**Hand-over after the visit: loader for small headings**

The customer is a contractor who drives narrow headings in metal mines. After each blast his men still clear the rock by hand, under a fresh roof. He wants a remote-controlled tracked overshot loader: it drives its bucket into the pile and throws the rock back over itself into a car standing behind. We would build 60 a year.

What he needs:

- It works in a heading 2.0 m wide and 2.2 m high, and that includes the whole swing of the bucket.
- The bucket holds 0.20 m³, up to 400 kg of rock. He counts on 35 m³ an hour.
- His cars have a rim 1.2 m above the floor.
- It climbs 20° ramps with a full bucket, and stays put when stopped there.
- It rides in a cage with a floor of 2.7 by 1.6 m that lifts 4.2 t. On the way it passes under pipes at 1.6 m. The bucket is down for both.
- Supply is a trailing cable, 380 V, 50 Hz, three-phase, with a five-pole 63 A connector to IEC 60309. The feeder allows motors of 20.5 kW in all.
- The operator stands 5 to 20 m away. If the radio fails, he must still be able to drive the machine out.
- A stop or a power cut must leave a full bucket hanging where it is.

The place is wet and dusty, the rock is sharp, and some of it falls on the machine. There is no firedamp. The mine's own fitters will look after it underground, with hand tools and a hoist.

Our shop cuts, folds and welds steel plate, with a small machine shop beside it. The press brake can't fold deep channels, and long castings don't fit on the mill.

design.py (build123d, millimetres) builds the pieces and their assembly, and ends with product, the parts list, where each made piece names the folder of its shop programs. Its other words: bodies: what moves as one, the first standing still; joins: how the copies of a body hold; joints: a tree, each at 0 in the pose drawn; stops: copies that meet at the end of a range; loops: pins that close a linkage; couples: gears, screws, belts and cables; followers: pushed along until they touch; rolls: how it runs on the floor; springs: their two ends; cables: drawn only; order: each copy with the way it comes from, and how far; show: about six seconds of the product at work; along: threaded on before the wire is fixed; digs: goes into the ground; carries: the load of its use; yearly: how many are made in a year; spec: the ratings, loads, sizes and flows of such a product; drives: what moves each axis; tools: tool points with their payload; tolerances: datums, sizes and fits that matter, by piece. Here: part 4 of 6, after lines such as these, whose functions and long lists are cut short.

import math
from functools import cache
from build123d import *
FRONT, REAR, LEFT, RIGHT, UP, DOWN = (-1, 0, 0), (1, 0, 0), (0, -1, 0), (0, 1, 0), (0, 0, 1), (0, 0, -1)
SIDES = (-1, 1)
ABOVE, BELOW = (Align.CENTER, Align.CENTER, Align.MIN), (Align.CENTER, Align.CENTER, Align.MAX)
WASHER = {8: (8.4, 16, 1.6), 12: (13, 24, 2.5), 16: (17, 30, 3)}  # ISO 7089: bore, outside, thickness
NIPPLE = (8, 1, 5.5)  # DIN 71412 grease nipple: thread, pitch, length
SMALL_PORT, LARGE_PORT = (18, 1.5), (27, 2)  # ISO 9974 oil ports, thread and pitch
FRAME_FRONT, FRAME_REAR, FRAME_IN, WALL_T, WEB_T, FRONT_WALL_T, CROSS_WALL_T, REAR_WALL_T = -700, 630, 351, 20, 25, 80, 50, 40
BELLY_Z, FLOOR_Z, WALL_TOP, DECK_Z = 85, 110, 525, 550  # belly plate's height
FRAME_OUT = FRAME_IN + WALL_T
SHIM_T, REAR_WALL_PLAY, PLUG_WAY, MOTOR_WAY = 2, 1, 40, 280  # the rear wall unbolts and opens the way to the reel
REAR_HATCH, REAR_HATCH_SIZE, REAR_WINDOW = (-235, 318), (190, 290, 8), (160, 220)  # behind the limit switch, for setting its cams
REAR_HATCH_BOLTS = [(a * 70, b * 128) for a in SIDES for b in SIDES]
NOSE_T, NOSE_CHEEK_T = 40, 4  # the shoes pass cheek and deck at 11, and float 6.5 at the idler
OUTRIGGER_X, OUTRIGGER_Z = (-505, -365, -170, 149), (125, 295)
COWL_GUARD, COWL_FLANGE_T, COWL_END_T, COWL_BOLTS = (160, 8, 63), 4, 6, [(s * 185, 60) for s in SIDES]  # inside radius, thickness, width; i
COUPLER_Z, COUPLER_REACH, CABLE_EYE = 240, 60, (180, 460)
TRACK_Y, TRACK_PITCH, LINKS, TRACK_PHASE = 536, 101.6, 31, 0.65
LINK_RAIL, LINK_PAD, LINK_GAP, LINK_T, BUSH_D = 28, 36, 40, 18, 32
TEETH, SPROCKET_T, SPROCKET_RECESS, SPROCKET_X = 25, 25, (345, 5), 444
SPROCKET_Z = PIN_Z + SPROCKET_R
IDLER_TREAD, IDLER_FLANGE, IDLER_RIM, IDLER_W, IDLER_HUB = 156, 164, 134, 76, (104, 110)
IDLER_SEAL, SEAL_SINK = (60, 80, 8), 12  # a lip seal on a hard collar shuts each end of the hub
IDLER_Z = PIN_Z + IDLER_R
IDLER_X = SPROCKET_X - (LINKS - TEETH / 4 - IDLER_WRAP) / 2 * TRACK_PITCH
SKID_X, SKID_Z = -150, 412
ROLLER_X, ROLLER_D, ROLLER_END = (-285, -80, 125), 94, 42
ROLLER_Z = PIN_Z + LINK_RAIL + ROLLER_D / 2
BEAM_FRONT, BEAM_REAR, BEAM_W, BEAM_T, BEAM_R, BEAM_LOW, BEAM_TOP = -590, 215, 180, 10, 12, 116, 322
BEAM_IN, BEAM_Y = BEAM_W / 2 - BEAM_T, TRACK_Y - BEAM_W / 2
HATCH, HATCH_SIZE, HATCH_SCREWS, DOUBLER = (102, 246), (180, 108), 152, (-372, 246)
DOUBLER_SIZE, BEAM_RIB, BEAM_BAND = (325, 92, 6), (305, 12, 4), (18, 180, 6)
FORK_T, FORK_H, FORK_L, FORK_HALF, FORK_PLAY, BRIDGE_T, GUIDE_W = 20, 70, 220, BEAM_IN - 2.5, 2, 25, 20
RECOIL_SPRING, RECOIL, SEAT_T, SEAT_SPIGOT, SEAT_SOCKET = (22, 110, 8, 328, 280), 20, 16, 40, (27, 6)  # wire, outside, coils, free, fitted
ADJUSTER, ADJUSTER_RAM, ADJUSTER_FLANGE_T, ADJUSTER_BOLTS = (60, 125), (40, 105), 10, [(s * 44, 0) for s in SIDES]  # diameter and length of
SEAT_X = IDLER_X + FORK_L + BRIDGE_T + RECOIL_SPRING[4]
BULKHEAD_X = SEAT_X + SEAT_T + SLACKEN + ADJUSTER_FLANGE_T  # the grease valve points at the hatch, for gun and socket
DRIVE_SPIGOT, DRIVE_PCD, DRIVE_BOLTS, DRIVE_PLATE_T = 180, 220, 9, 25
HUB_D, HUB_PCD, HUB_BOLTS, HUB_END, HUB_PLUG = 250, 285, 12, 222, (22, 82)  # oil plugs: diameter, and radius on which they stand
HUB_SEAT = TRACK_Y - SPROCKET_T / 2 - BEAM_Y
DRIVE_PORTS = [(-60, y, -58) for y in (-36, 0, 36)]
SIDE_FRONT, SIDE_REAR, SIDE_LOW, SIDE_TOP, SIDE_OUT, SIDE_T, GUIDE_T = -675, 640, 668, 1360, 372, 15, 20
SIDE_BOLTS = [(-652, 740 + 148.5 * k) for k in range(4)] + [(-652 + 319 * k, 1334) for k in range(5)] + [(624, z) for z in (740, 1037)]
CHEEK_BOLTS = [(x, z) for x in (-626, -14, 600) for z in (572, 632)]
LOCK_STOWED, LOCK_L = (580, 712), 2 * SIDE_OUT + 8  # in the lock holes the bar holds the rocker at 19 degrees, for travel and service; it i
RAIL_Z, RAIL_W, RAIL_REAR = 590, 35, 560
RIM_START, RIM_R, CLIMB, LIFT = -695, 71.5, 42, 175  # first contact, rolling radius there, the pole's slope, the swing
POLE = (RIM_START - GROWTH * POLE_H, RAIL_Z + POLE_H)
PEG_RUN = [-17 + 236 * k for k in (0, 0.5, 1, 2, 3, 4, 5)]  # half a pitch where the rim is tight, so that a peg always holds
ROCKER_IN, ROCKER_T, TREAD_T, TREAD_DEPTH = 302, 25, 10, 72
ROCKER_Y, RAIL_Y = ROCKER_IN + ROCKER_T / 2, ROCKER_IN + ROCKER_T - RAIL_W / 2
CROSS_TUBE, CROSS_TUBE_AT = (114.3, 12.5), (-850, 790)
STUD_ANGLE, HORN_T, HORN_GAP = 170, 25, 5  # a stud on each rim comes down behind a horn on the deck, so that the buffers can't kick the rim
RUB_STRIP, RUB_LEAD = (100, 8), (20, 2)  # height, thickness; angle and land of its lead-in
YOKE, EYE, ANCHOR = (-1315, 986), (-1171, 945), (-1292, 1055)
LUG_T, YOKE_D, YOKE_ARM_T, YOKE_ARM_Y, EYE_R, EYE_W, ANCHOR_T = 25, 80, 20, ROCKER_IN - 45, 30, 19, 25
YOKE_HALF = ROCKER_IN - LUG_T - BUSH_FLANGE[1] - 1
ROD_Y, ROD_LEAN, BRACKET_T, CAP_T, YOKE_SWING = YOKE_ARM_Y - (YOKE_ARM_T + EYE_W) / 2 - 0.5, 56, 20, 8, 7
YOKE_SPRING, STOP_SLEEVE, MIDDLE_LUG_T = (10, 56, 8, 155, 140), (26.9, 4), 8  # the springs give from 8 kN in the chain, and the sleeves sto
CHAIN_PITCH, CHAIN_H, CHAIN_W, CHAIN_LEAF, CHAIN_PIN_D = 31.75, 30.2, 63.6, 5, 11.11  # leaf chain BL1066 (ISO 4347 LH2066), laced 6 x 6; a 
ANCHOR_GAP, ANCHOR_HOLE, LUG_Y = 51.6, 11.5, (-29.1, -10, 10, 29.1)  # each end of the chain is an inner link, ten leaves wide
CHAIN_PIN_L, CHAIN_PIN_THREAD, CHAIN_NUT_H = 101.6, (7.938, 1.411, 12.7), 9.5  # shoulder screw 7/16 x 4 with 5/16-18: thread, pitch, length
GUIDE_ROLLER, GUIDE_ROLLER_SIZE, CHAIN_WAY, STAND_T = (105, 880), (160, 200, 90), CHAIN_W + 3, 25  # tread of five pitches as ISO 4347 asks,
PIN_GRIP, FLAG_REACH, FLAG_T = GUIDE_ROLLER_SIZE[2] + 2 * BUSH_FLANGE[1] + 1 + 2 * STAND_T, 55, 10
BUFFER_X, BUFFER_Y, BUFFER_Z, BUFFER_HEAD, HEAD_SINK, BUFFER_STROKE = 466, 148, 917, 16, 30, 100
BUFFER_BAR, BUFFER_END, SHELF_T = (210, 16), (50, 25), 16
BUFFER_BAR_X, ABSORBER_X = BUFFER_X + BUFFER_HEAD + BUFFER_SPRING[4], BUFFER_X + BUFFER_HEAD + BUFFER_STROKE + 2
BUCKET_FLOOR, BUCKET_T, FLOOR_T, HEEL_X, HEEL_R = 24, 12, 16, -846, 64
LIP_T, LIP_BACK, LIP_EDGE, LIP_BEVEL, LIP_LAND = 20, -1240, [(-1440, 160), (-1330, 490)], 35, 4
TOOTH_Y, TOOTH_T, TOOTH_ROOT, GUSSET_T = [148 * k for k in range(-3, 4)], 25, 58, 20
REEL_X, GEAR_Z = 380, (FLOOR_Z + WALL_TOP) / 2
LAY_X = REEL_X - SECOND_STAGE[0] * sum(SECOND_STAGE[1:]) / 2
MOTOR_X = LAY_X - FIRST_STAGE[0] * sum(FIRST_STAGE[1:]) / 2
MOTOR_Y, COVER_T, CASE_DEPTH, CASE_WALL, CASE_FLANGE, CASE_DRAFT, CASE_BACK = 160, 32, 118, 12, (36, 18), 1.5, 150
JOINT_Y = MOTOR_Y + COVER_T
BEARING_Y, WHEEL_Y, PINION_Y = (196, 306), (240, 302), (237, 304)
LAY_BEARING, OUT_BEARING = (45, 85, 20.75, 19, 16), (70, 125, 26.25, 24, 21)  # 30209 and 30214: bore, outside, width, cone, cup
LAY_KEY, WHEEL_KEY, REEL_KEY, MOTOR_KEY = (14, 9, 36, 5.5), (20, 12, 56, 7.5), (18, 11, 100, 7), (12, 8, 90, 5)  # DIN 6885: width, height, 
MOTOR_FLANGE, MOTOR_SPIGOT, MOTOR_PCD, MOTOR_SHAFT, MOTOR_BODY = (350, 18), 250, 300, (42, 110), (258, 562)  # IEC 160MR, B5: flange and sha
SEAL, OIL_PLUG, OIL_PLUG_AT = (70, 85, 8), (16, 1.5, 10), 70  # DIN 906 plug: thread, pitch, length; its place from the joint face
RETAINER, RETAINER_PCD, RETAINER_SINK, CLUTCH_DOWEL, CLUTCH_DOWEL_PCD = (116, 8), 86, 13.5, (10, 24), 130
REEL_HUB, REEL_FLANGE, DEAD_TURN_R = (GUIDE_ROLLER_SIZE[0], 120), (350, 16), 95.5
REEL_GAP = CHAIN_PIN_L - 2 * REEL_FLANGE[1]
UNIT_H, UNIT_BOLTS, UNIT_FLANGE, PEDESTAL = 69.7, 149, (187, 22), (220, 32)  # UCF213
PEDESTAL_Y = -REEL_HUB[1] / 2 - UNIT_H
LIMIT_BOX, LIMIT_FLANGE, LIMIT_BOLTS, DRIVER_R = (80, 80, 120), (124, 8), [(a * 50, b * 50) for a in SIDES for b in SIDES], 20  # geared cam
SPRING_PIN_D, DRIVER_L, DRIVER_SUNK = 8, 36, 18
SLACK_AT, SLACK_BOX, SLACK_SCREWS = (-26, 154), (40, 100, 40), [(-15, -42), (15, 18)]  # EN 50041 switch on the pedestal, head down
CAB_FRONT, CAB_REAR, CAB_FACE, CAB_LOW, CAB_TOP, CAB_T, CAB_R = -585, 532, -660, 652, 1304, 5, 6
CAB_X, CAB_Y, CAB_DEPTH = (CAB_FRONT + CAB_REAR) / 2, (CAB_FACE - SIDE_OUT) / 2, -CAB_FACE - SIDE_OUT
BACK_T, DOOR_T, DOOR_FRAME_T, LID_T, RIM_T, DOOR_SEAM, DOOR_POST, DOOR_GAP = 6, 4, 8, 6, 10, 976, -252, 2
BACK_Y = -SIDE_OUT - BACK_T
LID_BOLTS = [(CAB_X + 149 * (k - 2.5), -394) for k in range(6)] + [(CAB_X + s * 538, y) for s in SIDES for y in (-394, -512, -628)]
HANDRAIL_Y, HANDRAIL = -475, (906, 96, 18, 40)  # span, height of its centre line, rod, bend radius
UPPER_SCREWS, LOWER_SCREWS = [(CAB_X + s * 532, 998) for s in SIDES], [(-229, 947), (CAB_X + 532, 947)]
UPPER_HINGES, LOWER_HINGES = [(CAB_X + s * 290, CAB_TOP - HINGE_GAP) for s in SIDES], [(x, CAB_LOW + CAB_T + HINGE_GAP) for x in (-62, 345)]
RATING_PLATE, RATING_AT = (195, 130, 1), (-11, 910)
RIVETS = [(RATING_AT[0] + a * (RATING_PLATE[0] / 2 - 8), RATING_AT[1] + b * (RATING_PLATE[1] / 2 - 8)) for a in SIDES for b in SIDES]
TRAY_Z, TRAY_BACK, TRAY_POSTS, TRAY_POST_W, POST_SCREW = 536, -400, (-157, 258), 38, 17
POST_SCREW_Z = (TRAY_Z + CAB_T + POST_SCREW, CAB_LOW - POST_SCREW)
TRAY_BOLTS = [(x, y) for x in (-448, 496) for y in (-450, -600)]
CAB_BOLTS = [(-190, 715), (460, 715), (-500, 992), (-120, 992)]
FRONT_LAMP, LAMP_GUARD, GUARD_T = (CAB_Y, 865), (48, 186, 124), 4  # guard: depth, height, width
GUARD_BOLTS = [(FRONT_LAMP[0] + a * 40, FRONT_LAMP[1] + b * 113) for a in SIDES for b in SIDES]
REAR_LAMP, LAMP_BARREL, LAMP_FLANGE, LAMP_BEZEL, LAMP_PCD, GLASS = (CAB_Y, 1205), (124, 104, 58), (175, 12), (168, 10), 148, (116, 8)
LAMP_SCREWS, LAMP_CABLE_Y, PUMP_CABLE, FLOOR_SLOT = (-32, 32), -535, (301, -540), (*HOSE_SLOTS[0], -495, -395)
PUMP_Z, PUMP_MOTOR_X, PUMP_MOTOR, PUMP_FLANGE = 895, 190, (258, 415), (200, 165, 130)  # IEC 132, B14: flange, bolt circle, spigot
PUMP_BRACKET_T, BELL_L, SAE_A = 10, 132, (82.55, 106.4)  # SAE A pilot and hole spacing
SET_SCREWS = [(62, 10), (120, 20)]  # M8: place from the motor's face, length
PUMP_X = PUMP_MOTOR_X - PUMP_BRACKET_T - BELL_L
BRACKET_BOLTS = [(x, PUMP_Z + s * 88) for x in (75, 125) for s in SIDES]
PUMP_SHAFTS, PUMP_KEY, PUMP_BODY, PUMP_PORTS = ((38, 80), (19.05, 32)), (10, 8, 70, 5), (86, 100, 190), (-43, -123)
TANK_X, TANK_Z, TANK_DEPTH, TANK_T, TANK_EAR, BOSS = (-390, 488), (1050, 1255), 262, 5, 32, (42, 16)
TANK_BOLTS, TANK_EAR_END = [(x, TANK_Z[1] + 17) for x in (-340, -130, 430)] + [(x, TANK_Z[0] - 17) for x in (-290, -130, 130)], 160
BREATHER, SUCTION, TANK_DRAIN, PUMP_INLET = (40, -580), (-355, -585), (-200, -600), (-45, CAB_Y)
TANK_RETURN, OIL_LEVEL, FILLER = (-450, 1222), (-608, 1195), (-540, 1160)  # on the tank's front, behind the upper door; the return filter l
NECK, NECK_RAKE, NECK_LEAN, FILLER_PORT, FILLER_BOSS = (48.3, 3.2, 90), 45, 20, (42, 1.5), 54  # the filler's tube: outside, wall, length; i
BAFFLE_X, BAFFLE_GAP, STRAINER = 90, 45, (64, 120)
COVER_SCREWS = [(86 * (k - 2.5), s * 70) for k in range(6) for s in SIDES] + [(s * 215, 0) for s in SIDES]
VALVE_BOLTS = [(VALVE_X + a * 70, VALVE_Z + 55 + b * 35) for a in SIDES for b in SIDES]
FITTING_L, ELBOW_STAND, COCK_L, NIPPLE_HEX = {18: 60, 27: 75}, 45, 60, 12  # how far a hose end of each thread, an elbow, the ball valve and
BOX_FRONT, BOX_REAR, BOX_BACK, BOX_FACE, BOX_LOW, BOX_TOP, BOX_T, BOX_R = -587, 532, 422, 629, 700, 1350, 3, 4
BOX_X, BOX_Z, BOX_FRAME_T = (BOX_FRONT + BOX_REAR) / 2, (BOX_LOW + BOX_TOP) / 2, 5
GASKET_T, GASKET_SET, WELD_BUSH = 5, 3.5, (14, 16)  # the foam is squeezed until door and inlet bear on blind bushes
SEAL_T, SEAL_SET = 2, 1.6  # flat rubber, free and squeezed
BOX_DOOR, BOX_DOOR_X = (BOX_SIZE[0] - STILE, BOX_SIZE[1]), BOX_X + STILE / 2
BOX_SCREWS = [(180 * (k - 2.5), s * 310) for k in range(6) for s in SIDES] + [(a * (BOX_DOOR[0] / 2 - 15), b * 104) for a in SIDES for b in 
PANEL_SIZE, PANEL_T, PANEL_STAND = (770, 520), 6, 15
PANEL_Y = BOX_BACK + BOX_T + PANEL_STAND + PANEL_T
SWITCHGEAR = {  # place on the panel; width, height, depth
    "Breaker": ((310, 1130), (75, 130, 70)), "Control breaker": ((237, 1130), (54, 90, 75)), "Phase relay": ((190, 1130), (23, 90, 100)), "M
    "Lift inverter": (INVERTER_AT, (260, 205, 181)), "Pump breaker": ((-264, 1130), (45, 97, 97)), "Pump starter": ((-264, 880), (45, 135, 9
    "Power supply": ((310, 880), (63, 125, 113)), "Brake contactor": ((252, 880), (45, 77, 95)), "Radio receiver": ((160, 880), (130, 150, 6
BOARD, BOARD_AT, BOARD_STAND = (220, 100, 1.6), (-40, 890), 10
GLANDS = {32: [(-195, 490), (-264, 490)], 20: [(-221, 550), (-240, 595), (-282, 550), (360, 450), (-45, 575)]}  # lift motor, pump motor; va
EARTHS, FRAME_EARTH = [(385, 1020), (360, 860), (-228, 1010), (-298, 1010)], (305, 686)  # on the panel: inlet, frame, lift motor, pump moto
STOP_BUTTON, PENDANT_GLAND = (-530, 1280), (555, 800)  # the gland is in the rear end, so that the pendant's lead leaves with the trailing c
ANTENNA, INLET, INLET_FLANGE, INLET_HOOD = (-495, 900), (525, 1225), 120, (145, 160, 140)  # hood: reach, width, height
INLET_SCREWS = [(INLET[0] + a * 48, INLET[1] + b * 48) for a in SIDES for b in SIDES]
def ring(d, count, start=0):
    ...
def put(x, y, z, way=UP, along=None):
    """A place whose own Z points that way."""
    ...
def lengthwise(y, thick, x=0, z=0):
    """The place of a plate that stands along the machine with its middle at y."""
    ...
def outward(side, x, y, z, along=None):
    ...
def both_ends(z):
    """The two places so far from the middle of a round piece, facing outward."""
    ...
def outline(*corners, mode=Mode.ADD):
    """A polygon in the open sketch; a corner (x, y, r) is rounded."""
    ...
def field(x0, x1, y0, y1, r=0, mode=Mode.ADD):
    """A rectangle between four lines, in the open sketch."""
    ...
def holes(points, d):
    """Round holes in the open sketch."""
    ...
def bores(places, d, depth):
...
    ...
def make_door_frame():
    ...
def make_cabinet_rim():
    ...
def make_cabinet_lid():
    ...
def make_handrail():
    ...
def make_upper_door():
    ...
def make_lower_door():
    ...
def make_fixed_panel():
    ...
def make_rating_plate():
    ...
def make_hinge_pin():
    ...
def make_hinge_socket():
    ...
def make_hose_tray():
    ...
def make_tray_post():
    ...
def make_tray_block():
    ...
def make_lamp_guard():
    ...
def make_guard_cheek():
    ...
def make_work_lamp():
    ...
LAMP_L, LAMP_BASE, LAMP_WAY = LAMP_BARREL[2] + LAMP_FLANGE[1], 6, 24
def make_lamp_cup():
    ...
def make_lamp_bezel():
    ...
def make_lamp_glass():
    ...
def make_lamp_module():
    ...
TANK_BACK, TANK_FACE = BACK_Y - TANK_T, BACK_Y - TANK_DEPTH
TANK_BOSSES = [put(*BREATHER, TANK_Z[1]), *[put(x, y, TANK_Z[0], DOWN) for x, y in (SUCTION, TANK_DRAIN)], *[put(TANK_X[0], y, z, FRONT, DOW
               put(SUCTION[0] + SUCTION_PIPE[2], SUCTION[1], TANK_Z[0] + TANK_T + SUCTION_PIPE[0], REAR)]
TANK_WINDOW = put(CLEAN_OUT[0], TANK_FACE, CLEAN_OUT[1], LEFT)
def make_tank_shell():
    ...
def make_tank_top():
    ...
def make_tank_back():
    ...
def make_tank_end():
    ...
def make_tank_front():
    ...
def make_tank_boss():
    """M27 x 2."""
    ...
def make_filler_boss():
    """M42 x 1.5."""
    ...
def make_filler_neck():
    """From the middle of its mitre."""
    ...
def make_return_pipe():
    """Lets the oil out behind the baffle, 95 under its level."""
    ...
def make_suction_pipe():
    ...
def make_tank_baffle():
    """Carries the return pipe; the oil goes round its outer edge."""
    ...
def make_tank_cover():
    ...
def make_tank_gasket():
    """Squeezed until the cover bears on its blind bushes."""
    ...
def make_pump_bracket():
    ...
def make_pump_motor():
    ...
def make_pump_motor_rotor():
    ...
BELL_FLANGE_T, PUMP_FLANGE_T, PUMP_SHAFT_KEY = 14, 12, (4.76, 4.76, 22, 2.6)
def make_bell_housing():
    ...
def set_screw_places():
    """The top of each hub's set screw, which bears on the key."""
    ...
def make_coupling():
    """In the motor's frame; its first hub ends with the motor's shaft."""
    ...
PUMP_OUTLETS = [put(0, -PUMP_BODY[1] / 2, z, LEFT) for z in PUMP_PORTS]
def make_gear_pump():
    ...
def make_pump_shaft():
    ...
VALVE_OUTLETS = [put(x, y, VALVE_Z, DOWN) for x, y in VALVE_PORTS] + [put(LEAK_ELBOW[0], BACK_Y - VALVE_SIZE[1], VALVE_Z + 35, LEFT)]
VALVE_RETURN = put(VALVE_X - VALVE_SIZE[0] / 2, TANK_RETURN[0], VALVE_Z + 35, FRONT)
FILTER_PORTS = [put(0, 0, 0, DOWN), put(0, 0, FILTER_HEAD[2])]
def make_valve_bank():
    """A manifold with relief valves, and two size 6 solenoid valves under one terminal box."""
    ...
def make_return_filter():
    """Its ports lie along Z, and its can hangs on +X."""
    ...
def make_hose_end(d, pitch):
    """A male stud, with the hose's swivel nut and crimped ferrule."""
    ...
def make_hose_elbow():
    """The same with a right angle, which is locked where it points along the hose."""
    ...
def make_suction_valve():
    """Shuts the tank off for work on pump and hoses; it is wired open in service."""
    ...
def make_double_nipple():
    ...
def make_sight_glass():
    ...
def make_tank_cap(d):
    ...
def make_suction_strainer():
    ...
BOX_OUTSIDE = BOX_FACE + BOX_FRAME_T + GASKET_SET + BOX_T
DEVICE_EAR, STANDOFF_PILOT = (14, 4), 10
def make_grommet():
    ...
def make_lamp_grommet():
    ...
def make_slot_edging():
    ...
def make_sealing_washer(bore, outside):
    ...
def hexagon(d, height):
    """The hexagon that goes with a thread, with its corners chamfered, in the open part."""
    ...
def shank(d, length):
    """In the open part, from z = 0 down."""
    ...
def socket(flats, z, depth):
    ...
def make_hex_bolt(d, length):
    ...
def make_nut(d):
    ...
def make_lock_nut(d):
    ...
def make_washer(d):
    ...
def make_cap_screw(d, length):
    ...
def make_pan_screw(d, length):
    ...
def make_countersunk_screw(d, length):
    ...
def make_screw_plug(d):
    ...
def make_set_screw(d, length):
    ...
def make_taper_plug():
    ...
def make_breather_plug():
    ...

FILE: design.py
@cache
def make_grease_nipple():
    with BuildPart() as nipple:
        with BuildSketch():
            RegularPolygon(4.5, 6, major_radius=False, rotation=30)
        extrude(amount=3)
        with BuildSketch(Plane.XZ):
            outline((0, 3), (3, 3), (2.45, 4.4), (2.45, 5.8), (3.25, 6.8), (3.25, 7.9), (1.6, 10.5), (0, 10.5))
        revolve(axis=Axis.Z)
        shank(NIPPLE[0], NIPPLE[2])
        bores([Pos(0, 0, 3)], 2.5, NIPPLE[2] + 3)
    return nipple.part


def make_dowel(d, length):
    with BuildPart() as dowel:
        with BuildSketch(Plane.XZ):
            turned((d, 0, length))
        revolve(axis=Axis.Z)
    return dowel.part


def make_shoulder_screw():
    """ISO 7379, 16 x 40, M12; the shoulder ends at z = 0."""
    with BuildPart() as screw:
        with BuildSketch(Plane.XZ):
            turned((12, -18, -4), (9.57, -4, 0), (16, 0, 38), (15.04, 38, 40), (24, 40, 50))
        revolve(axis=Axis.Z)
        socket(8, 50, 6.6)
    return screw.part


def make_chain_pin():
    d, pitch, length = CHAIN_PIN_THREAD
    with BuildPart() as screw:
        with BuildSketch(Plane.XZ):
            turned((d, -CHAIN_PIN_L - length, -CHAIN_PIN_L), (CHAIN_PIN_D - 0.06, -CHAIN_PIN_L, 0), (17.5, 0, 7), edge=0.8)
        revolve(axis=Axis.Z)
        socket(4.76, 7, 4)
    return screw.part


def make_chain_nut():
    with BuildPart() as nut:
        with BuildSketch():
            RegularPolygon(6.35, 6, major_radius=False)
        extrude(amount=CHAIN_NUT_H)
        Cylinder(8.6, 2, align=ABOVE)
        Cylinder(CHAIN_PIN_THREAD[0] / 2, CHAIN_NUT_H, align=ABOVE, mode=Mode.SUBTRACT)
    return nut.part


@cache
def make_spring_pin(length):
    with BuildPart() as pin:
        with BuildSketch():
            Circle(SPRING_PIN_D / 2)
            holes([(0, 0)], SPRING_PIN_D - 3)
            field(0, SPRING_PIN_D, -0.4, 0.4, mode=Mode.SUBTRACT)
        extrude(amount=length)
    return pin.part


def make_blind_rivet():
    grip = RATING_PLATE[2] + DOOR_T
    with BuildPart() as rivet:
        with BuildSketch(Plane.XZ):
            outline((1, 1.7), (2.5, 1.5), (4.2, 0.4), (4.2, 0), (2, 0), (2, -grip), (2.9, -grip), (2.9, -grip - 2), (1, -grip - 2))
        revolve(axis=Axis.Z)
    return rivet.part


def make_weld_standoff():
    with BuildPart() as post:
        Cylinder(9, PANEL_STAND, align=ABOVE)
        Cylinder(STANDOFF_PILOT / 2, BOX_T, align=BELOW)
        bores([Pos(0, 0, PANEL_STAND)], 6, 12)
    return post.part


@cache
def make_weld_bush():
    with BuildPart() as bush:
        Cylinder(WELD_BUSH[0] / 2, WELD_BUSH[1], align=BELOW)
        bores([Pos(0, 0, 0)], 6, 12)
    return bush.part


@cache
def make_board_standoff():
    with BuildPart() as post:
        hexagon(4, BOARD_STAND)
        bores([Pos(0, 0, BOARD_STAND)], 4, 7)
        shank(4, 8)
    return post.part


@cache
def make_cable_gland(d):
    with BuildPart() as gland:
        hexagon(d, 0.6 * d + 12)
        shank(d, 8)
        Cylinder(0.3 * d, 3 * d + 20, mode=Mode.SUBTRACT)
    return gland.part


# ---------------------------------------------------------------- Places

PINS = track_pins()
LINK_PLACES = link_places(PINS + PINS[:1])
TOOTH_PHASE = next(math.degrees(math.atan2(z - SPROCKET_Z, x - SPROCKET_X)) for x, z in PINS if x > SPROCKET_X)
DRIVES = [outward(s, SPROCKET_X, BEAM_Y, SPROCKET_Z) for s in SIDES]
HUBS = [place * Rot(0, 0, -s * TOOTH_PHASE) for s, place in zip(SIDES, DRIVES)]
IDLERS = [outward(s, IDLER_X, TRACK_Y, IDLER_Z) for s in SIDES]
ROLLERS = [(x, s * TRACK_Y) for s in SIDES for x in ROLLER_X]
TRACKS = [s * TRACK_Y for s in SIDES]
ADJUSTERS = [put(BULKHEAD_X - ADJUSTER_FLANGE_T, s * TRACK_Y, IDLER_Z, REAR, (0, s, 0)) for s in SIDES]
COWL, HATCH_SEAT = put(MOTOR_X, -FRAME_OUT, OUTRIGGER_Z[1], LEFT), put(FRAME_REAR, *REAR_HATCH, REAR)
FLAG_PINS = [outward(-1, GUIDE_ROLLER[0], PIN_GRIP / 2, GUIDE_ROLLER[1], DOWN), put(FRAME_REAR + COUPLER_REACH, 0, COUPLER_Z + PIN_GRIP / 2, UP, RIGHT),
             outward(1, LOCK_STOWED[0], SIDE_OUT, LOCK_STOWED[1], UP)]

GEARBOX, LIFT_MOTOR = outward(1, REEL_X, JOINT_Y, GEAR_Z), outward(1, MOTOR_X, MOTOR_Y, GEAR_Z)
REEL, LAY = outward(1, REEL_X, 0, GEAR_Z), outward(1, LAY_X, 0, GEAR_Z)
CHAIN_R, ANCHOR_GRIP = (GUIDE_ROLLER_SIZE[0] + CHAIN_H) / 2, ANCHOR_GAP + 2 * ANCHOR_T
CHAIN_FALL = math.degrees(math.atan2(GEAR_Z - GUIDE_ROLLER[1], REEL_X - GUIDE_ROLLER[0]) - math.asin((CHAIN_R + DEAD_TURN_R) / math.dist(GUIDE_ROLLER, (REEL_X, GEAR_Z))))
REEL_TURNED, REEL_UNIT = REEL * Rot(0, 0, 90 - CHAIN_FALL - DEAD_LINKS * DEAD_STEP), REEL * Pos(0, 0, PEDESTAL_Y)
LIMIT_SWITCH, SLACK_SWITCH = REEL_UNIT * put(0, 0, -PEDESTAL[1], DOWN), REEL_UNIT * Pos(*SLACK_AT)
ROD_WAY = Vector(math.cos(math.radians(ROD_LEAN)), 0, math.sin(math.radians(ROD_LEAN)))
RODS = [put(EYE[0], s * ROD_Y, EYE[1], ROD_WAY, (0, s, 0)) for s in SIDES]
CHAIN_PINS = [outward(-1, ANCHOR[0], ANCHOR_GRIP / 2, ANCHOR[1]), REEL_TURNED * Pos(DEAD_TURN_R, 0, ANCHOR_GRIP / 2)]
EYE_PINS = [outward(s, EYE[0], YOKE_ARM_Y + YOKE_ARM_T / 2, EYE[1]) for s in SIDES]

PUMP_SET, PUMP = put(PUMP_MOTOR_X, CAB_Y, PUMP_Z, FRONT, UP), put(PUMP_X, CAB_Y, PUMP_Z, REAR)
NIPPLES = [place * IDLER_NIPPLE * Pos(0, 0, -1) for place in IDLERS] + [FLAG_PINS[0] * PIN_NIPPLE, lengthwise(0, 0, *YOKE) * YOKE_NIPPLE]
WORK_LAMP, TAIL_LAMP = put(CAB_FRONT, *FRONT_LAMP, FRONT), put(CAB_REAR, *REAR_LAMP, REAR)
HINGES = [(x, DOOR_Y - HINGE_OFF, z, way) for (x, z), way in zip(UPPER_HINGES + LOWER_HINGES, (REAR, FRONT) * 2)]  # opposed, so that no door slides off
SMALL_ENDS = VALVE_OUTLETS + [PUMP * port for port in PUMP_OUTLETS] + [drive * put(*port, FRONT) for drive in DRIVES for port in DRIVE_PORTS]
BREATHER_SEAT, SUCTION_SEAT, DRAIN_SEAT, RETURN_SEAT, GLASS_SEAT, STRAINER_SEAT = [place * Pos(0, 0, BOSS[1]) for place in TANK_BOSSES]
FILLER_NECK = put(TANK_X[0], *FILLER, FRONT, UP) * Rot(0, 0, -NECK_LEAN) * Rot(0, NECK_RAKE, 0)
TANK_BUSHES = [TANK_WINDOW * Pos(x, y, SEAL_SET) for x, y in COVER_SCREWS]
FILTER, SUCTION_WAY = RETURN_SEAT * Pos(0, 0, NIPPLE_HEX), (Vector(PUMP_INLET) - Vector(SUCTION)).normalized()
ELBOWS = [put(*SUCTION, TANK_Z[0] - BOSS[1] - COCK_L, DOWN, SUCTION_WAY), put(*PUMP_INLET, PUMP_Z + PUMP_BODY[1] / 2, UP, -SUCTION_WAY), FILTER * FILTER_PORTS[1]]
EARTH_POINTS = [outward(1, x, PANEL_Y, z, DOWN) for x, z in EARTHS] + [outward(1, FRAME_EARTH[0], SIDE_OUT, FRAME_EARTH[1])]
BUSH_TOPS = [outward(1, BOX_DOOR_X + x, BOX_OUTSIDE - BOX_T, BOX_Z + z) for x, z in BOX_SCREWS] + [put(BOX_REAR + BOX_T + GASKET_SET, y, z, REAR) for y, z in INLET_SCREWS]
STOP_SEAT = outward(1, STOP_BUTTON[0], BOX_FACE + BOX_FRAME_T, STOP_BUTTON[1])
HANDLE, AERIAL = outward(1, SWITCHGEAR["Breaker"][0][0], BOX_OUTSIDE, SWITCHGEAR["Breaker"][0][1]), outward(1, ANTENNA[0], BOX_FACE + BOX_FRAME_T, ANTENNA[1])
SMALL_GLANDS = [put(x, y, BOX_LOW, DOWN) for x, y in GLANDS[20]] + [put(BOX_REAR + BOX_T, *PENDANT_GLAND, REAR)]


def bearing_places(shaft, bearing):
    return [shaft * put(0, 0, y + s * bearing[2], (0, 0, -s)) for s, y in zip(SIDES, BEARING_Y)]


def on_cover(points, sink=0):
    return [GEARBOX * put(x, y, sink - COVER_T, DOWN) for x, y in points]


def on_panel(name):
    x, z = SWITCHGEAR[name][0]
    return outward(1, x, PANEL_Y, z)


def chain_heading(angle):
    """Where the chain points from its anchor at this angle of lift: over the guide roller, and later straight to the reel."""
    anchor = lifted(ANCHOR, angle)
    over = lambda wheel, r: math.degrees(math.atan2(wheel[1] - anchor[1], wheel[0] - anchor[0]) + math.asin(r / math.dist(wheel, anchor))) % -360
    return max(over(GUIDE_ROLLER, CHAIN_R + 4), over((REEL_X, GEAR_Z), -DEAD_TURN_R - CHAIN_H * angle / 80))


CHAIN_END = lengthwise(0, 0, *ANCHOR) * Rot(0, 0, chain_heading(0))

if __name__ == "__main__":
    shoe, chain, sprocket, idler, rocker = make_track_shoe(), make_track_chain(), make_sprocket(), make_idler(), make_rocker_plate()
    bush, peg, tooth, rivet = make_bronze_bush(), make_rail_peg(), make_bucket_tooth(), make_blind_rivet()
    assembly = Compound(children=[
        Pos(0, 0, BELLY_Z) * make_belly_plate(),  # Belly plate-1
        put(FRAME_FRONT, 0, FLOOR_Z, REAR) * make_front_wall(),  # Front wall-1
        put(OUTRIGGER_X[0], 0, FLOOR_Z, REAR) * make_cross_wall(),  # Cross wall-1
        put(FRAME_REAR - REAR_WALL_T, 0, FLOOR_Z, REAR) * make_rear_wall(),  # Rear wall-1
        HATCH_SEAT * make_rear_hatch(),  # Rear hatch-1
        *[HATCH_SEAT * Pos(x, y, REAR_HATCH_SIZE[2]) * make_hex_bolt(12, 30) for x, y in REAR_HATCH_BOLTS],  # Rear hatch bolt
        lengthwise(CABLE_EYE[0], SHELF_T, FRAME_REAR, CABLE_EYE[1]) * make_cable_eye(),  # Cable eye-1
        put(0, -FRAME_IN, 0, LEFT) * make_motor_wall(),  # Motor wall-1
        put(0, FRAME_OUT, 0, LEFT) * make_frame_wall(),  # Frame wall-1
        COWL * make_cowl_flange(),  # Cowl flange-1
        COWL * Pos(0, 0, COWL_FLANGE_T) * make_cowl_guard(),  # Cowl guard-1
        COWL * Pos(0, 0, COWL_FLANGE_T + COWL_GUARD[2]) * make_cowl_end(),  # Cowl end-1
        *[COWL * Pos(x, y, COWL_FLANGE_T) * make_hex_bolt(12, 20) for x, y in COWL_BOLTS],  # Cowl bolt
        *[lengthwise(s * ROCKER_Y, NOSE_T, FRAME_FRONT, FLOOR_Z) * make_nose_plate() for s in SIDES],  # Nose plate
        *[lengthwise(s * (FRAME_OUT + NOSE_CHEEK_T / 2), NOSE_CHEEK_T, FRAME_FRONT, WALL_TOP) * make_nose_cheek() for s in SIDES],  # Nose cheek
        *[put(x, s * (FRAME_OUT + BEAM_Y) / 2, sum(OUTRIGGER_Z) / 2, REAR) * make_outrigger() for s in SIDES for x in OUTRIGGER_X],  # Outrigger
        *[Pos(FRAME_REAR, 0, COUPLER_Z + (s * (PIN_GRIP - STAND_T) - STAND_T) / 2) * make_coupler_plate() for s in SIDES],  # Coupler plate
        FLAG_PINS[0] * make_roller_pin(),  # Roller pin-1
        FLAG_PINS[1] * make_coupler_pin(),  # Coupler pin-1
        FLAG_PINS[2] * make_lock_bar(),  # Lock bar-1
        *[place * make_pin_flag() for place in FLAG_PINS],  # Pin flag
        *[place * Pos(FLAG_REACH, 0, FLAG_T) * make_hex_bolt(12, 30) for place in FLAG_PINS[:2]],  # Flag bolt
        FLAG_PINS[2] * Pos(FLAG_REACH, 0, FLAG_T) * make_hex_bolt(12, 25),  # Lock bolt-1

        *[Pos(0, y, 0) * make_left_beam_half() for y in TRACKS],  # Left beam half
        *[Pos(0, y, 0) * make_right_beam_half() for y in TRACKS],  # Right beam half
        *[put(BEAM_REAR - BEAM_T, y, IDLER_Z, REAR) * make_beam_end() for y in TRACKS],  # Beam end
        *[put(BULKHEAD_X, y, IDLER_Z, REAR) * make_tension_bulkhead() for y in TRACKS],  # Tension bulkhead
        *[lengthwise(y + s * (BEAM_IN - GUIDE_W / 2), GUIDE_W, IDLER_X, IDLER_Z - FORK_H / 2) * make_track_guide() for y in TRACKS for s in SIDES],  # Track guide
        *[Pos(IDLER_X + 70, y + s * (BEAM_IN - GUIDE_W / 2), IDLER_Z + FORK_H / 2 + FORK_PLAY) * make_guide_bar() for y in TRACKS for s in SIDES],  # Guide bar
        *[lengthwise(y + s * (BEAM_IN - GUIDE_W / 2), GUIDE_W, x, ROLLER_Z) * make_roller_saddle() for y in TRACKS for s in SIDES for x in ROLLER_X],  # Roller saddle
        *[outward(s, DOUBLER[0], TRACK_Y + BEAM_W / 2, DOUBLER[1]) * make_beam_doubler() for s in SIDES],  # Beam doubler
        *[outward(s, DOUBLER[0], TRACK_Y + BEAM_W / 2 + DOUBLER_SIZE[2], DOUBLER[1] + a * 36) * make_beam_rib() for s in SIDES for a in SIDES],  # Beam rib
        *[outward(s, BEAM_REAR - BEAM_BAND[0] / 2, TRACK_Y + BEAM_W / 2, BEAM_LOW + BEAM_BAND[1] / 2) * make_beam_band() for s in SIDES],  # Beam band
        *[outward(s, HATCH[0], TRACK_Y + BEAM_W / 2, HATCH[1]) * make_beam_hatch() for s in SIDES],  # Beam hatch
        *[outward(s, HATCH[0] + a * HATCH_SCREWS / 2, TRACK_Y + BEAM_W / 2 + 4, HATCH[1]) * make_pan_screw(8, 12) for s in SIDES for a in SIDES],  # Hatch screw
        *[lengthwise(y, 80, SKID_X, BEAM_TOP) * make_track_skid() for y in TRACKS],  # Track skid
        *[lengthwise(s * (BEAM_Y - DRIVE_PLATE_T / 2), DRIVE_PLATE_T, SPROCKET_X, SPROCKET_Z) * make_drive_plate() for s in SIDES],  # Drive plate
        *[lengthwise(s * (FRAME_OUT + GUARD_W / 2), GUARD_W, SPROCKET_X, SPROCKET_Z) * make_drive_guard() for s in SIDES],  # Drive guard
        *[place * Pos(x, y) * make_cap_screw(16, 55) for place in DRIVES for x, y in PLATE_SCREWS],  # Plate screw
        *[place * make_travel_motor() for place in DRIVES],  # Travel motor
        *[place * put(x, y, -DRIVE_PLATE_T, DOWN) * make_hex_bolt(12, 45) for place in DRIVES for x, y in ring(DRIVE_PCD, DRIVE_BOLTS)],  # Drive bolt
        *[place * make_travel_hub() for place in HUBS],  # Travel hub
        *[place * Pos(0, 0, HUB_SEAT) * sprocket for place in HUBS],  # Sprocket
        *[place * Pos(x, y, HUB_SEAT + SPROCKET_T - SPROCKET_RECESS[1]) * make_cap_screw(12, 40) for place in HUBS for x, y in ring(HUB_PCD, HUB_BOLTS)],  # Sprocket screw
        *[place * idler for place in IDLERS],  # Idler
        *[place * end * bush for place in IDLERS for end in both_ends(IDLER_HUB[1] / 2 - SEAL_SINK)],  # Idler bush
        *[place * end * make_seal_collar() for place in IDLERS for end in both_ends(COLLAR_AT)],  # Seal collar
        *[place * end * Rot(180, 0, 0) * make_shaft_seal(*IDLER_SEAL) for place in IDLERS for end in both_ends(IDLER_HUB[1] / 2)],  # Idler seal
        *[Pos(IDLER_X, y + s * ARM_MID, IDLER_Z - 32.5) * make_spring_pin(65) for y in TRACKS for s in SIDES],  # Axle pin
        *[place * make_idler_axle() for place in IDLERS],  # Idler axle
        *[lengthwise(y + s * ARM_MID, FORK_T, IDLER_X, IDLER_Z) * make_fork_arm() for y in TRACKS for s in SIDES],  # Fork arm
        *[put(IDLER_X + FORK_L, y, IDLER_Z, REAR) * make_fork_bridge() for y in TRACKS],  # Fork bridge
        *[put(IDLER_X + FORK_L, y, IDLER_Z, REAR) * make_recoil_rod() for y in TRACKS],  # Recoil rod
        *[put(IDLER_X + FORK_L, y, IDLER_Z, FRONT) * make_lock_nut(24) for y in TRACKS],  # Recoil nut
        *[put(SEAT_X - RECOIL_SPRING[4], y, IDLER_Z, REAR) * make_recoil_spring() for y in TRACKS],  # Recoil spring
        *[put(SEAT_X, y, IDLER_Z, REAR) * make_spring_seat() for y in TRACKS],  # Spring seat
        *[place * make_adjuster_cylinder() for place in ADJUSTERS],  # Adjuster cylinder
        *[place * make_adjuster_ram() for place in ADJUSTERS],  # Adjuster ram
        *[place * VALVE_SEAT * make_grease_valve() for place in ADJUSTERS],  # Grease valve
        *[place * Pos(x, y, ADJUSTER_FLANGE_T + WEB_T) * make_hex_bolt(10, 35) for place in ADJUSTERS for x, y in ADJUSTER_BOLTS],  # Adjuster bolt
        *[put(x, y, ROLLER_Z, LEFT) * make_track_roller_axle() for x, y in ROLLERS],  # Roller axle
        *[put(x, y, ROLLER_Z, LEFT) * make_track_roller() for x, y in ROLLERS],  # Track roller
        *[put(x, y + s * BEAM_W / 2, ROLLER_Z, (0, s, 0)) * make_countersunk_screw(12, 30) for x, y in ROLLERS for s in SIDES],  # Roller screw
        *[lengthwise(y, 0) * chain for y in TRACKS],  # Track chain
        *[lengthwise(y, 0) * link * Pos(0, -LINK_PAD) * Rot(90, 0, 0) * shoe for y in TRACKS for link in LINK_PLACES],  # Track shoe

        GEARBOX * make_gearbox_cover(),  # Gearbox cover-1
        GEARBOX * make_gearbox_case(),  # Gearbox case-1
        *[place * make_cap_screw(10, 30) for place in on_cover(CASE_SCREWS, SCREW_SINK[1])],  # Case screw
        *[GEARBOX * Pos(x, y, -DOWEL[1] / 2) * make_dowel(*DOWEL) for x, y in CASE_DOWELS],  # Case dowel
        GEARBOX * OIL_PLUGS[0] * Pos(0, 0, 1) * make_breather_plug(),  # Breather plug-1
        GEARBOX * OIL_PLUGS[1] * make_taper_plug(),  # Oil plug-1
        REEL * Pos(0, 0, MOTOR_Y) * make_shaft_seal(*SEAL),  # Shaft seal-1
        LIFT_MOTOR * make_lift_motor(),  # Lift motor-1
        LIFT_MOTOR * make_lift_motor_rotor(),  # Lift motor rotor-1
        *[place * make_hex_bolt(16, 45) for place in on_cover(MOTOR_BOLTS, -MOTOR_FLANGE[1])],  # Motor bolt
        LIFT_MOTOR * make_motor_pinion(),  # Motor pinion-1
        LIFT_MOTOR * Pos(0, 0, PINION_L) * make_pinion_washer(),  # Pinion washer-1
        LIFT_MOTOR * Pos(0, 0, PINION_L + 8) * make_hex_bolt(16, 40),  # Pinion bolt with thread lock-1
        LAY * make_layshaft(),  # Layshaft-1

        LAY * key_place(*LAY_KEYS[0]) * make_key(*LAY_KEY),  # Lay key-1
        LAY * make_clutch_hub(),  # Clutch hub-1
        LAY * make_lay_wheel(),  # Lay wheel-1
        *[LAY * Pos(0, 0, y) * make_clutch_lining() for y in LINING_Y],  # Clutch lining
        LAY * Pos(0, 0, CLUTCH_PLATE_Y) * make_clutch_plate(),  # Clutch plate-1
        *[LAY * Pos(x, y, CLUTCH_PLATE_Y - 0.5) * make_dowel(*CLUTCH_DOWEL) for x, y in CLUTCH_DOWELS],  # Clutch dowel
        LAY * Pos(0, 0, RETAINER_Y) * make_clutch_spring(),  # Clutch spring-1
        LAY * put(0, 0, RETAINER_Y, DOWN) * make_clutch_retainer(),  # Clutch retainer-1
        *[LAY * put(x, y, RETAINER_Y - RETAINER[1], DOWN) * make_countersunk_screw(6, 20) for x, y in RETAINER_SCREWS],  # Retainer screw
        LAY * Pos(0, 0, LAY_SHOULDER) * make_lay_shim(),  # Lay shim-1
        *[place * make_taper_cup(*LAY_BEARING) for place in bearing_places(LAY, LAY_BEARING)],  # Lay bearing cup
        *[place * make_taper_cone(*LAY_BEARING) for place in bearing_places(LAY, LAY_BEARING)],  # Lay bearing cone
        REEL * make_reel_shaft(),  # Reel shaft-1
        REEL * key_place(*REEL_KEYS[0]) * make_key(*REEL_KEY),  # Reel key-1
        REEL * key_place(*REEL_KEYS[1]) * make_key(*WHEEL_KEY),  # Wheel key-1
        REEL * Pos(0, 0, WHEEL_Y[0]) * make_reel_wheel(),  # Reel wheel-1
        REEL * Pos(0, 0, WHEEL_Y[1]) * make_bearing_spacer(),  # Bearing spacer-1
        *[place * make_taper_cup(*OUT_BEARING) for place in bearing_places(REEL, OUT_BEARING)],  # Reel bearing cup
        *[place * make_taper_cone(*OUT_BEARING) for place in bearing_places(REEL, OUT_BEARING)],  # Reel bearing cone
        REEL * make_reel_hub(),  # Reel hub-1
        *[REEL_TURNED * Pos(0, 0, (s * (REEL_GAP + REEL_FLANGE[1]) - REEL_FLANGE[1]) / 2) * make_reel_flange() for s in SIDES],  # Reel flange
        *[REEL_TURNED * Pos(0, 0, y - MIDDLE_LUG_T / 2) * make_reel_lug() for y in LUG_Y],  # Reel lug
        REEL_TURNED * make_chain_dead_turn(),  # Chain dead turn-1
        REEL_UNIT * make_reel_pedestal(),  # Reel pedestal-1
        REEL_UNIT * make_bearing_unit_housing(),  # Bearing unit housing-1
        REEL_UNIT * make_bearing_unit_ring(),  # Bearing unit ring-1
        *[REEL_UNIT * Pos(a * UNIT_BOLTS / 2, b * UNIT_BOLTS / 2, UNIT_FLANGE[1]) * make_hex_bolt(16, 45) for a in SIDES for b in SIDES],  # Unit bolt
        REEL * DRIVER * Pos(0, 0, -DRIVER_SUNK) * make_spring_pin(DRIVER_L),  # Driver pin-1
        LIMIT_SWITCH * make_limit_switch(),  # Limit switch-1
        LIMIT_SWITCH * make_limit_shaft(),  # Limit switch shaft-1
        *[LIMIT_SWITCH * Pos(x, y, LIMIT_FLANGE[1]) * make_hex_bolt(8, 20) for x, y in LIMIT_BOLTS],  # Limit bolt
        SLACK_SWITCH * make_slack_switch(),  # Slack switch-1
        SLACK_SWITCH * FEELER_PIVOT * make_slack_feeler(),  # Slack feeler-1
        *[SLACK_SWITCH * Pos(x, y, SLACK_BOX[2]) * make_pan_screw(5, 50) for x, y in SLACK_SCREWS],  # Slack switch screw
        *[put(x, y, BELLY_Z, DOWN) * make_hex_bolt(16, 50) for x, y in FOOT_BOLTS],  # Foot bolt

        Pos(0, 0, WALL_TOP) * make_deck(),  # Deck-1
        *[Pos(x, y, WALL_TOP - SHIM_T) * make_deck_shim() for x, y in SHIMS],  # Deck shim
        *[Pos(x, y, DECK_Z) * make_hex_bolt(16, 50) for x, y in DECK_BOLTS],  # Deck bolt
        *[lengthwise(s * RAIL_Y, RAIL_W, 0, RAIL_Z) * make_rail() for s in SIDES],  # Rail
        *[lengthwise(s * RAIL_Y, RAIL_W, RIM_START + run, RAIL_Z) * peg for s in SIDES for run in PEG_RUN],  # Rail peg
        *[lengthwise(s * (ROCKER_IN - TREAD_T - HORN_GAP - HORN_T / 2), HORN_T) * make_catch_horn() for s in SIDES],  # Catch horn
        *[put(SIDE_FRONT + 8, s * BUFFER_BAR_HALF, RAIL_Z + RUB_STRIP[0] / 2, (0, -s, 0)) * make_rub_strip() for s in SIDES],  # Rub strip
        *[lengthwise(s * (BUFFER_BAR_HALF + GUIDE_T / 2), GUIDE_T) * make_guide_plate() for s in SIDES],  # Guide plate
        *[lengthwise(s * (SIDE_OUT - SIDE_T / 2), SIDE_T) * make_deck_cheek() for s in SIDES],  # Deck cheek
        lengthwise(SIDE_T / 2 - SIDE_OUT, SIDE_T) * make_left_side_plate(),  # Left side plate-1
        lengthwise(SIDE_OUT - SIDE_T / 2, SIDE_T) * make_right_side_plate(),  # Right side plate-1
        *[outward(s, x, SIDE_OUT, z) * make_washer(16) for s in SIDES for x, z in SIDE_BOLTS + CHEEK_BOLTS],  # Side washer
        *[outward(s, x, SIDE_OUT + WASHER[16][2], z) * make_hex_bolt(16, 35) for s in SIDES for x, z in SIDE_BOLTS + CHEEK_BOLTS],  # Side bolt
        *[lengthwise(s * (PIN_GRIP - STAND_T) / 2, STAND_T, *GUIDE_ROLLER) * make_roller_stand() for s in SIDES],  # Roller stand
        lengthwise(0, 0, *GUIDE_ROLLER) * make_guide_roller(),  # Guide roller-1
        *[outward(s, GUIDE_ROLLER[0], GUIDE_ROLLER_SIZE[2] / 2, GUIDE_ROLLER[1]) * bush for s in SIDES],  # Roller bush
        put(BUFFER_BAR_X, 0, BUFFER_Z, REAR) * make_buffer_bar(),  # Buffer bar-1
        *[put(BUFFER_BAR_X, s * BUFFER_Y, BUFFER_Z, FRONT) * make_buffer_guide() for s in SIDES],  # Buffer guide
        *[Pos(0, 0, BUFFER_Z + (s * (BUFFER_BAR[0] + SHELF_T) - SHELF_T) / 2) * make_buffer_shelf() for s in SIDES],  # Buffer shelf
        *[lengthwise(s * (BUFFER_BAR_HALF - BUFFER_END[1] / 2), BUFFER_END[1], *BUFFER_BOLTS[1]) * make_buffer_end() for s in SIDES],  # Buffer end
        *[outward(s, x, SIDE_OUT, z) * make_washer(16) for s in SIDES for x, z in BUFFER_BOLTS],  # Buffer washer
        *[outward(s, x, SIDE_OUT + WASHER[16][2], z) * make_hex_bolt(16, 60) for s in SIDES for x, z in BUFFER_BOLTS],  # Buffer bolt
        *[put(BUFFER_X + BUFFER_HEAD, s * BUFFER_Y, BUFFER_Z, FRONT) * make_buffer_head() for s in SIDES],  # Buffer head
        *[put(BUFFER_X + BUFFER_HEAD, s * BUFFER_Y, BUFFER_Z, REAR) * make_buffer_sleeve() for s in SIDES],  # Buffer sleeve
        *[put(BUFFER_X + HEAD_SINK / 2 - 13.5, s * BUFFER_Y, BUFFER_Z, FRONT) * make_countersunk_screw(12, 30) for s in SIDES],  # Buffer screw
        *[put(BUFFER_X + BUFFER_HEAD, s * BUFFER_Y, BUFFER_Z, REAR) * make_buffer_spring() for s in SIDES],  # Buffer spring
        *[put(ABSORBER_X, s * BUFFER_Y, BUFFER_Z, REAR) * make_shock_absorber() for s in SIDES],  # Shock absorber
        *[put(ABSORBER_X, s * BUFFER_Y, BUFFER_Z, REAR) * make_absorber_rod() for s in SIDES],  # Absorber rod
        *[put(x, s * BUFFER_Y, BUFFER_Z, way) * make_absorber_nut() for s in SIDES for x, way in ((BUFFER_BAR_X, FRONT), (BUFFER_BAR_X + BUFFER_BAR[1], REAR))],  # Absorber nut

        *[lengthwise(s * ROCKER_Y, ROCKER_T, *POLE) * rocker for s in SIDES],  # Rocker plate
        *[lengthwise(s * (ROCKER_IN - TREAD_T / 2), TREAD_T, *POLE) * make_rocker_tread() for s in SIDES],  # Rocker tread
        *[lengthwise(s * (ROCKER_IN - TREAD_T - RAIL_W / 2), RAIL_W, *POLE) * Pos(*rim(STUD_ANGLE, TREAD_DEPTH / 2)) * make_catch_stud() for s in SIDES],  # Catch stud
        put(YOKE[0], LUG_T - ROCKER_IN, YOKE[1], LEFT) * make_left_head_lug(),  # Left head lug-1
        put(YOKE[0], ROCKER_IN, YOKE[1], LEFT) * make_right_head_lug(),  # Right head lug-1
        lengthwise(0, 0, *CROSS_TUBE_AT) * make_cross_tube(),  # Cross tube-1
        *[rod * Pos(0, 0, EYE_R) * make_spring_bracket() for rod in RODS],  # Spring bracket
        lengthwise(0, 0, *YOKE) * make_head_pin(),  # Head pin-1
        *[outward(s, YOKE[0], ROCKER_IN, YOKE[1]) * make_nut(36) for s in SIDES],  # Head nut
        lengthwise(0, 0, *YOKE) * make_yoke_tube(),  # Yoke tube-1
        *[outward(s, YOKE[0], YOKE_HALF, YOKE[1]) * bush for s in SIDES],  # Yoke bush
        *[lengthwise(s * YOKE_ARM_Y, YOKE_ARM_T, *YOKE) * make_yoke_arm() for s in SIDES],  # Yoke arm
        *[lengthwise(s * (ANCHOR_GRIP - ANCHOR_T) / 2, ANCHOR_T, *YOKE) * make_anchor_lug() for s in SIDES],  # Anchor lug
        *[lengthwise(y, MIDDLE_LUG_T, *YOKE) * make_middle_lug() for y in LUG_Y[1:3]],  # Middle lug
        *[rod * make_eye_bolt() for rod in RODS],  # Eye bolt
        *[rod * Pos(0, 0, SPRING_FOOT) * make_yoke_spring() for rod in RODS],  # Yoke spring
        *[rod * Pos(0, 0, CAP_AT) * make_spring_cap() for rod in RODS],  # Spring cap
        *[rod * Pos(0, 0, CAP_AT) * make_stop_sleeve() for rod in RODS],  # Stop sleeve
        *[rod * Pos(0, 0, CAP_AT + CAP_T) * make_lock_nut(16) for rod in RODS],  # Spring nut
        *[place * Rot(180, 0, 0) * make_shoulder_screw() for place in EYE_PINS],  # Eye pin
        *[place * make_washer(12) for place in EYE_PINS],  # Eye washer
        *[place * Pos(0, 0, WASHER[12][2]) * make_lock_nut(12) for place in EYE_PINS],  # Eye nut
        CHAIN_END * make_chain_end(),  # Chain end-1
        *[place * make_chain_pin() for place in CHAIN_PINS],  # Chain pin
        *[place * put(0, 0, -CHAIN_PIN_L, DOWN) * make_chain_nut() for place in CHAIN_PINS],  # Chain nut
        *[place * make_grease_nipple() for place in NIPPLES],  # Grease nipple

        Pos(LIP_BACK, 0, BUCKET_FLOOR) * make_bucket_floor(),  # Bucket floor-1
        HOOD_PLANE.location * make_bucket_hood(),  # Bucket hood-1
        HOOD_PLANE.location * Pos(HOOD_FRONT, 0, BUCKET_T) * make_hood_strip(),  # Hood strip-1
        cheek_plane(-1).location * make_left_bucket_cheek(),  # Left bucket cheek-1
        cheek_plane(1).location * make_right_bucket_cheek(),  # Right bucket cheek-1
        wing_plane(-1).location * make_left_bucket_wing(),  # Left bucket wing-1
        wing_plane(1).location * make_right_bucket_wing(),  # Right bucket wing-1
        *[wing_foot(s).location * put(0, 0, max(s, 0) * BUCKET_T, (0, 0, -s)) * make_corner_wear_plate() for s in SIDES],  # Corner wear plate
        Pos(LIP_BACK, 0, BUCKET_FLOOR - LIP_T) * make_bucket_lip(),  # Bucket lip-1
        *[lengthwise(y, TOOTH_T, lip_x(y), BUCKET_FLOOR - LIP_T) * tooth for y in TOOTH_Y],  # Bucket tooth
        *[HOOD_PLANE.location * lengthwise(s * (ROCKER_IN - GUSSET_T / 2), GUSSET_T, 0, BUCKET_T) * make_bucket_gusset() for s in SIDES],  # Bucket gusset

        make_cabinet_shell(),  # Cabinet shell-1
        Pos(*PUMP_CABLE, CAB_LOW) * make_grommet(),  # Grommet-1
        *[place * make_lamp_grommet() for place in (put(CAB_FRONT, LAMP_CABLE_Y, FRONT_LAMP[1], FRONT), TAIL_LAMP)],  # Lamp grommet
        make_slot_edging(),  # Slot edging-1
        lengthwise(BACK_Y + BACK_T / 2, BACK_T) * make_cabinet_back(),  # Cabinet back-1
        lengthwise(DOOR_Y + DOOR_FRAME_T / 2, DOOR_FRAME_T) * make_door_frame(),  # Door frame-1
        Pos(0, 0, CAB_TOP - RIM_T) * make_cabinet_rim(),  # Cabinet rim-1
        *[put(x, BACK_Y, z, LEFT) * make_hex_bolt(12, 20) for x, z in CAB_BOLTS],  # Cabinet bolt
        Pos(0, 0, CAB_TOP) * make_cabinet_lid(),  # Cabinet lid-1
        *[Pos(x, y, CAB_TOP + LID_T) * make_washer(8) for x, y in LID_BOLTS],  # Lid washer
        *[Pos(x, y, CAB_TOP + LID_T + WASHER[8][2]) * make_hex_bolt(8, 16) for x, y in LID_BOLTS],  # Lid bolt
        Pos(CAB_X, HANDRAIL_Y, CAB_TOP + LID_T) * make_handrail(),  # Handrail-1
        put(0, DOOR_Y, 0, LEFT) * make_fixed_panel(),  # Fixed panel-1
        put(0, DOOR_Y, 0, LEFT) * make_upper_door(),  # Upper door-1
        put(0, DOOR_Y, 0, LEFT) * make_lower_door(),  # Lower door-1
        *[put(x, y, z, way) * make_hinge_pin() for x, y, z, way in HINGES],  # Hinge pin
        *[put(x, y, z, way, DOWN if z > DOOR_SEAM else UP) * make_hinge_socket() for x, y, z, way in HINGES],  # Hinge socket
        *[put(x, CAB_FACE, z, LEFT) * make_pan_screw(8, 12) for x, z in UPPER_SCREWS + LOWER_SCREWS],  # Door screw
        put(RATING_AT[0], CAB_FACE, RATING_AT[1], LEFT) * make_rating_plate(),  # Rating plate-1
        *[put(x, CAB_FACE - RATING_PLATE[2], z, LEFT) * rivet for x, z in RIVETS],  # Rivet
        make_hose_tray(),  # Hose tray-1
        *[put(x, y, CAB_LOW - CAB_T, DOWN) * make_hex_bolt(10, 25) for x, y in TRAY_BOLTS],  # Tray bolt
        *[Pos(x, y, CAB_FLOOR) * make_lock_nut(10) for x, y in TRAY_BOLTS],  # Tray nut
        *[put(x, CAB_FACE + BACK_T, 0, LEFT) * make_tray_post() for x in TRAY_POSTS],  # Tray post
        *[put(x, CAB_FACE + BACK_T + RIM_T, z, LEFT, way) * make_tray_block() for z, way in zip(POST_SCREW_Z, (REAR, FRONT)) for x in TRAY_POSTS],  # Tray block
        *[put(x, CAB_FACE, z, LEFT) * make_hex_bolt(8, 16) for z in POST_SCREW_Z for x in TRAY_POSTS],  # Post bolt
        WORK_LAMP * make_work_lamp(),  # Work lamp-1
        WORK_LAMP * make_lamp_guard(),  # Lamp guard-1
        *[WORK_LAMP * put(s * (LAMP_GUARD[2] - GUARD_T) / 2 - GUARD_T / 2, 0, 0, REAR) * make_guard_cheek() for s in SIDES],  # Guard cheek
        *[put(CAB_FRONT - GUARD_T, y, z, FRONT) * make_hex_bolt(8, 20) for y, z in GUARD_BOLTS],  # Guard bolt
        *[put(CAB_FRONT + CAB_T, y, z, REAR) * make_lock_nut(8) for y, z in GUARD_BOLTS],  # Guard nut
        TAIL_LAMP * make_lamp_cup(),  # Lamp cup-1
        TAIL_LAMP * Pos(0, 0, LAMP_BASE) * make_lamp_module(),  # Tail lamp module-1
        TAIL_LAMP * Pos(0, 0, LAMP_L - GLASS[1] - SEAL_SET) * make_sealing_washer(LAMP_BARREL[1], GLASS[0]),  # Lamp seal-1
        TAIL_LAMP * Pos(0, 0, LAMP_L - GLASS[1]) * make_lamp_glass(),  # Lamp glass-1
        TAIL_LAMP * Pos(0, 0, LAMP_L) * make_lamp_bezel(),  # Lamp bezel-1
        *[TAIL_LAMP * Pos(x, y, LAMP_L + LAMP_BEZEL[1]) * make_cap_screw(6, 20) for x, y in ring(LAMP_PCD, 6)],  # Bezel screw
        *[WORK_LAMP * put(0, y, -CAB_T, DOWN) * make_pan_screw(6, 16) for y in LAMP_SCREWS],  # Work lamp screw
        *[TAIL_LAMP * put(0, y, -CAB_T, DOWN) * make_pan_screw(6, 20) for y in LAMP_SCREWS],  # Tail lamp screw

        make_tank_shell(),  # Tank shell-1
        Pos(0, 0, TANK_Z[1] - TANK_T) * make_tank_top(),  # Tank top-1
        put(0, BACK_Y, 0, LEFT) * make_tank_back(),  # Tank back-1
        put(TANK_X[0], 0, 0, REAR) * make_tank_front(),  # Tank front-1
        put(TANK_X[1] - TANK_T, 0, 0, REAR) * make_tank_end(),  # Tank end-1
        *[place * make_tank_boss() for place in TANK_BOSSES],  # Tank boss
        *[put(x, TANK_BACK, z, LEFT) * make_hex_bolt(12, 25) for x, z in TANK_BOLTS],  # Tank bolt
        put(TANK_X[0] + TANK_T, *TANK_RETURN, REAR, DOWN) * make_return_pipe(),  # Return pipe-1
        put(*SUCTION, TANK_Z[0] + TANK_T) * make_suction_pipe(),  # Suction pipe-1
        put(BAFFLE_X, 0, 0, REAR) * make_tank_baffle(),  # Tank baffle-1
        STRAINER_SEAT * make_suction_strainer(),  # Suction strainer-1
        *[place * make_weld_bush() for place in TANK_BUSHES],  # Tank bush
        TANK_WINDOW * make_tank_gasket(),  # Tank gasket-1
        TANK_WINDOW * Pos(0, 0, SEAL_SET) * make_tank_cover(),  # Tank cover-1
        *[place * Pos(0, 0, TANK_T) * make_hex_bolt(6, 16) for place in TANK_BUSHES],  # Tank cover bolt
        FILLER_NECK * make_filler_neck(),  # Filler neck-1
        FILLER_NECK * Pos(0, 0, NECK[2]) * make_filler_boss(),  # Filler boss-1
        FILLER_NECK * Pos(0, 0, NECK[2] + BOSS[1]) * make_tank_cap(FILLER_PORT[0]),  # Filler cap-1
        BREATHER_SEAT * make_tank_cap(LARGE_PORT[0]),  # Breather cap-1
        DRAIN_SEAT * make_screw_plug(LARGE_PORT[0]),  # Drain plug-1
        Pos(PUMP_MOTOR_X, CAB_Y, PUMP_Z) * make_pump_bracket(),  # Pump bracket-1
        *[put(x, BACK_Y - PUMP_BRACKET_T, z, LEFT) * make_hex_bolt(12, 30) for x, z in BRACKET_BOLTS],  # Bracket bolt
        PUMP_SET * make_pump_motor(),  # Pump motor-1
        PUMP_SET * make_pump_motor_rotor(),  # Pump motor rotor-1
        PUMP_SET * make_coupling(),  # Coupling-1
        PUMP_SET * set_screw_places()[0] * make_set_screw(8, SET_SCREWS[0][1]),  # Motor hub screw-1
        PUMP_SET * set_screw_places()[1] * make_set_screw(8, SET_SCREWS[1][1]),  # Pump hub screw-1
        PUMP_SET * Pos(0, 0, PUMP_BRACKET_T) * make_bell_housing(),  # Bell housing-1
        *[PUMP_SET * Pos(x, y, PUMP_BRACKET_T + BELL_FLANGE_T) * make_cap_screw(10, 40) for x, y in ring(PUMP_FLANGE[1], 4, 45)],  # Bell screw
        PUMP * make_gear_pump(),  # Gear pump-1
        PUMP * make_pump_shaft(),  # Pump shaft-1
        *[PUMP * put(x, y, -PUMP_FLANGE_T, DOWN) * make_cap_screw(10, 30) for x, y in ring(SAE_A[1], 2)],  # Pump screw
        make_valve_bank(),  # Valve bank-1
        FILTER * make_return_filter(),  # Return filter-1
        RETURN_SEAT * make_double_nipple(),  # Double nipple-1
        GLASS_SEAT * make_sight_glass(),  # Sight glass-1
        SUCTION_SEAT * make_suction_valve(),  # Suction valve-1
        *[put(x, SIDE_T - SIDE_OUT, z, RIGHT) * make_hex_bolt(12, 35) for x, z in VALVE_BOLTS],  # Valve bolt
        *[place * make_hose_end(*SMALL_PORT) for place in SMALL_ENDS],  # Pressure hose end
        VALVE_RETURN * make_hose_end(*LARGE_PORT),  # Return hose end-1
        *[place * make_hose_elbow() for place in ELBOWS],  # Hose elbow
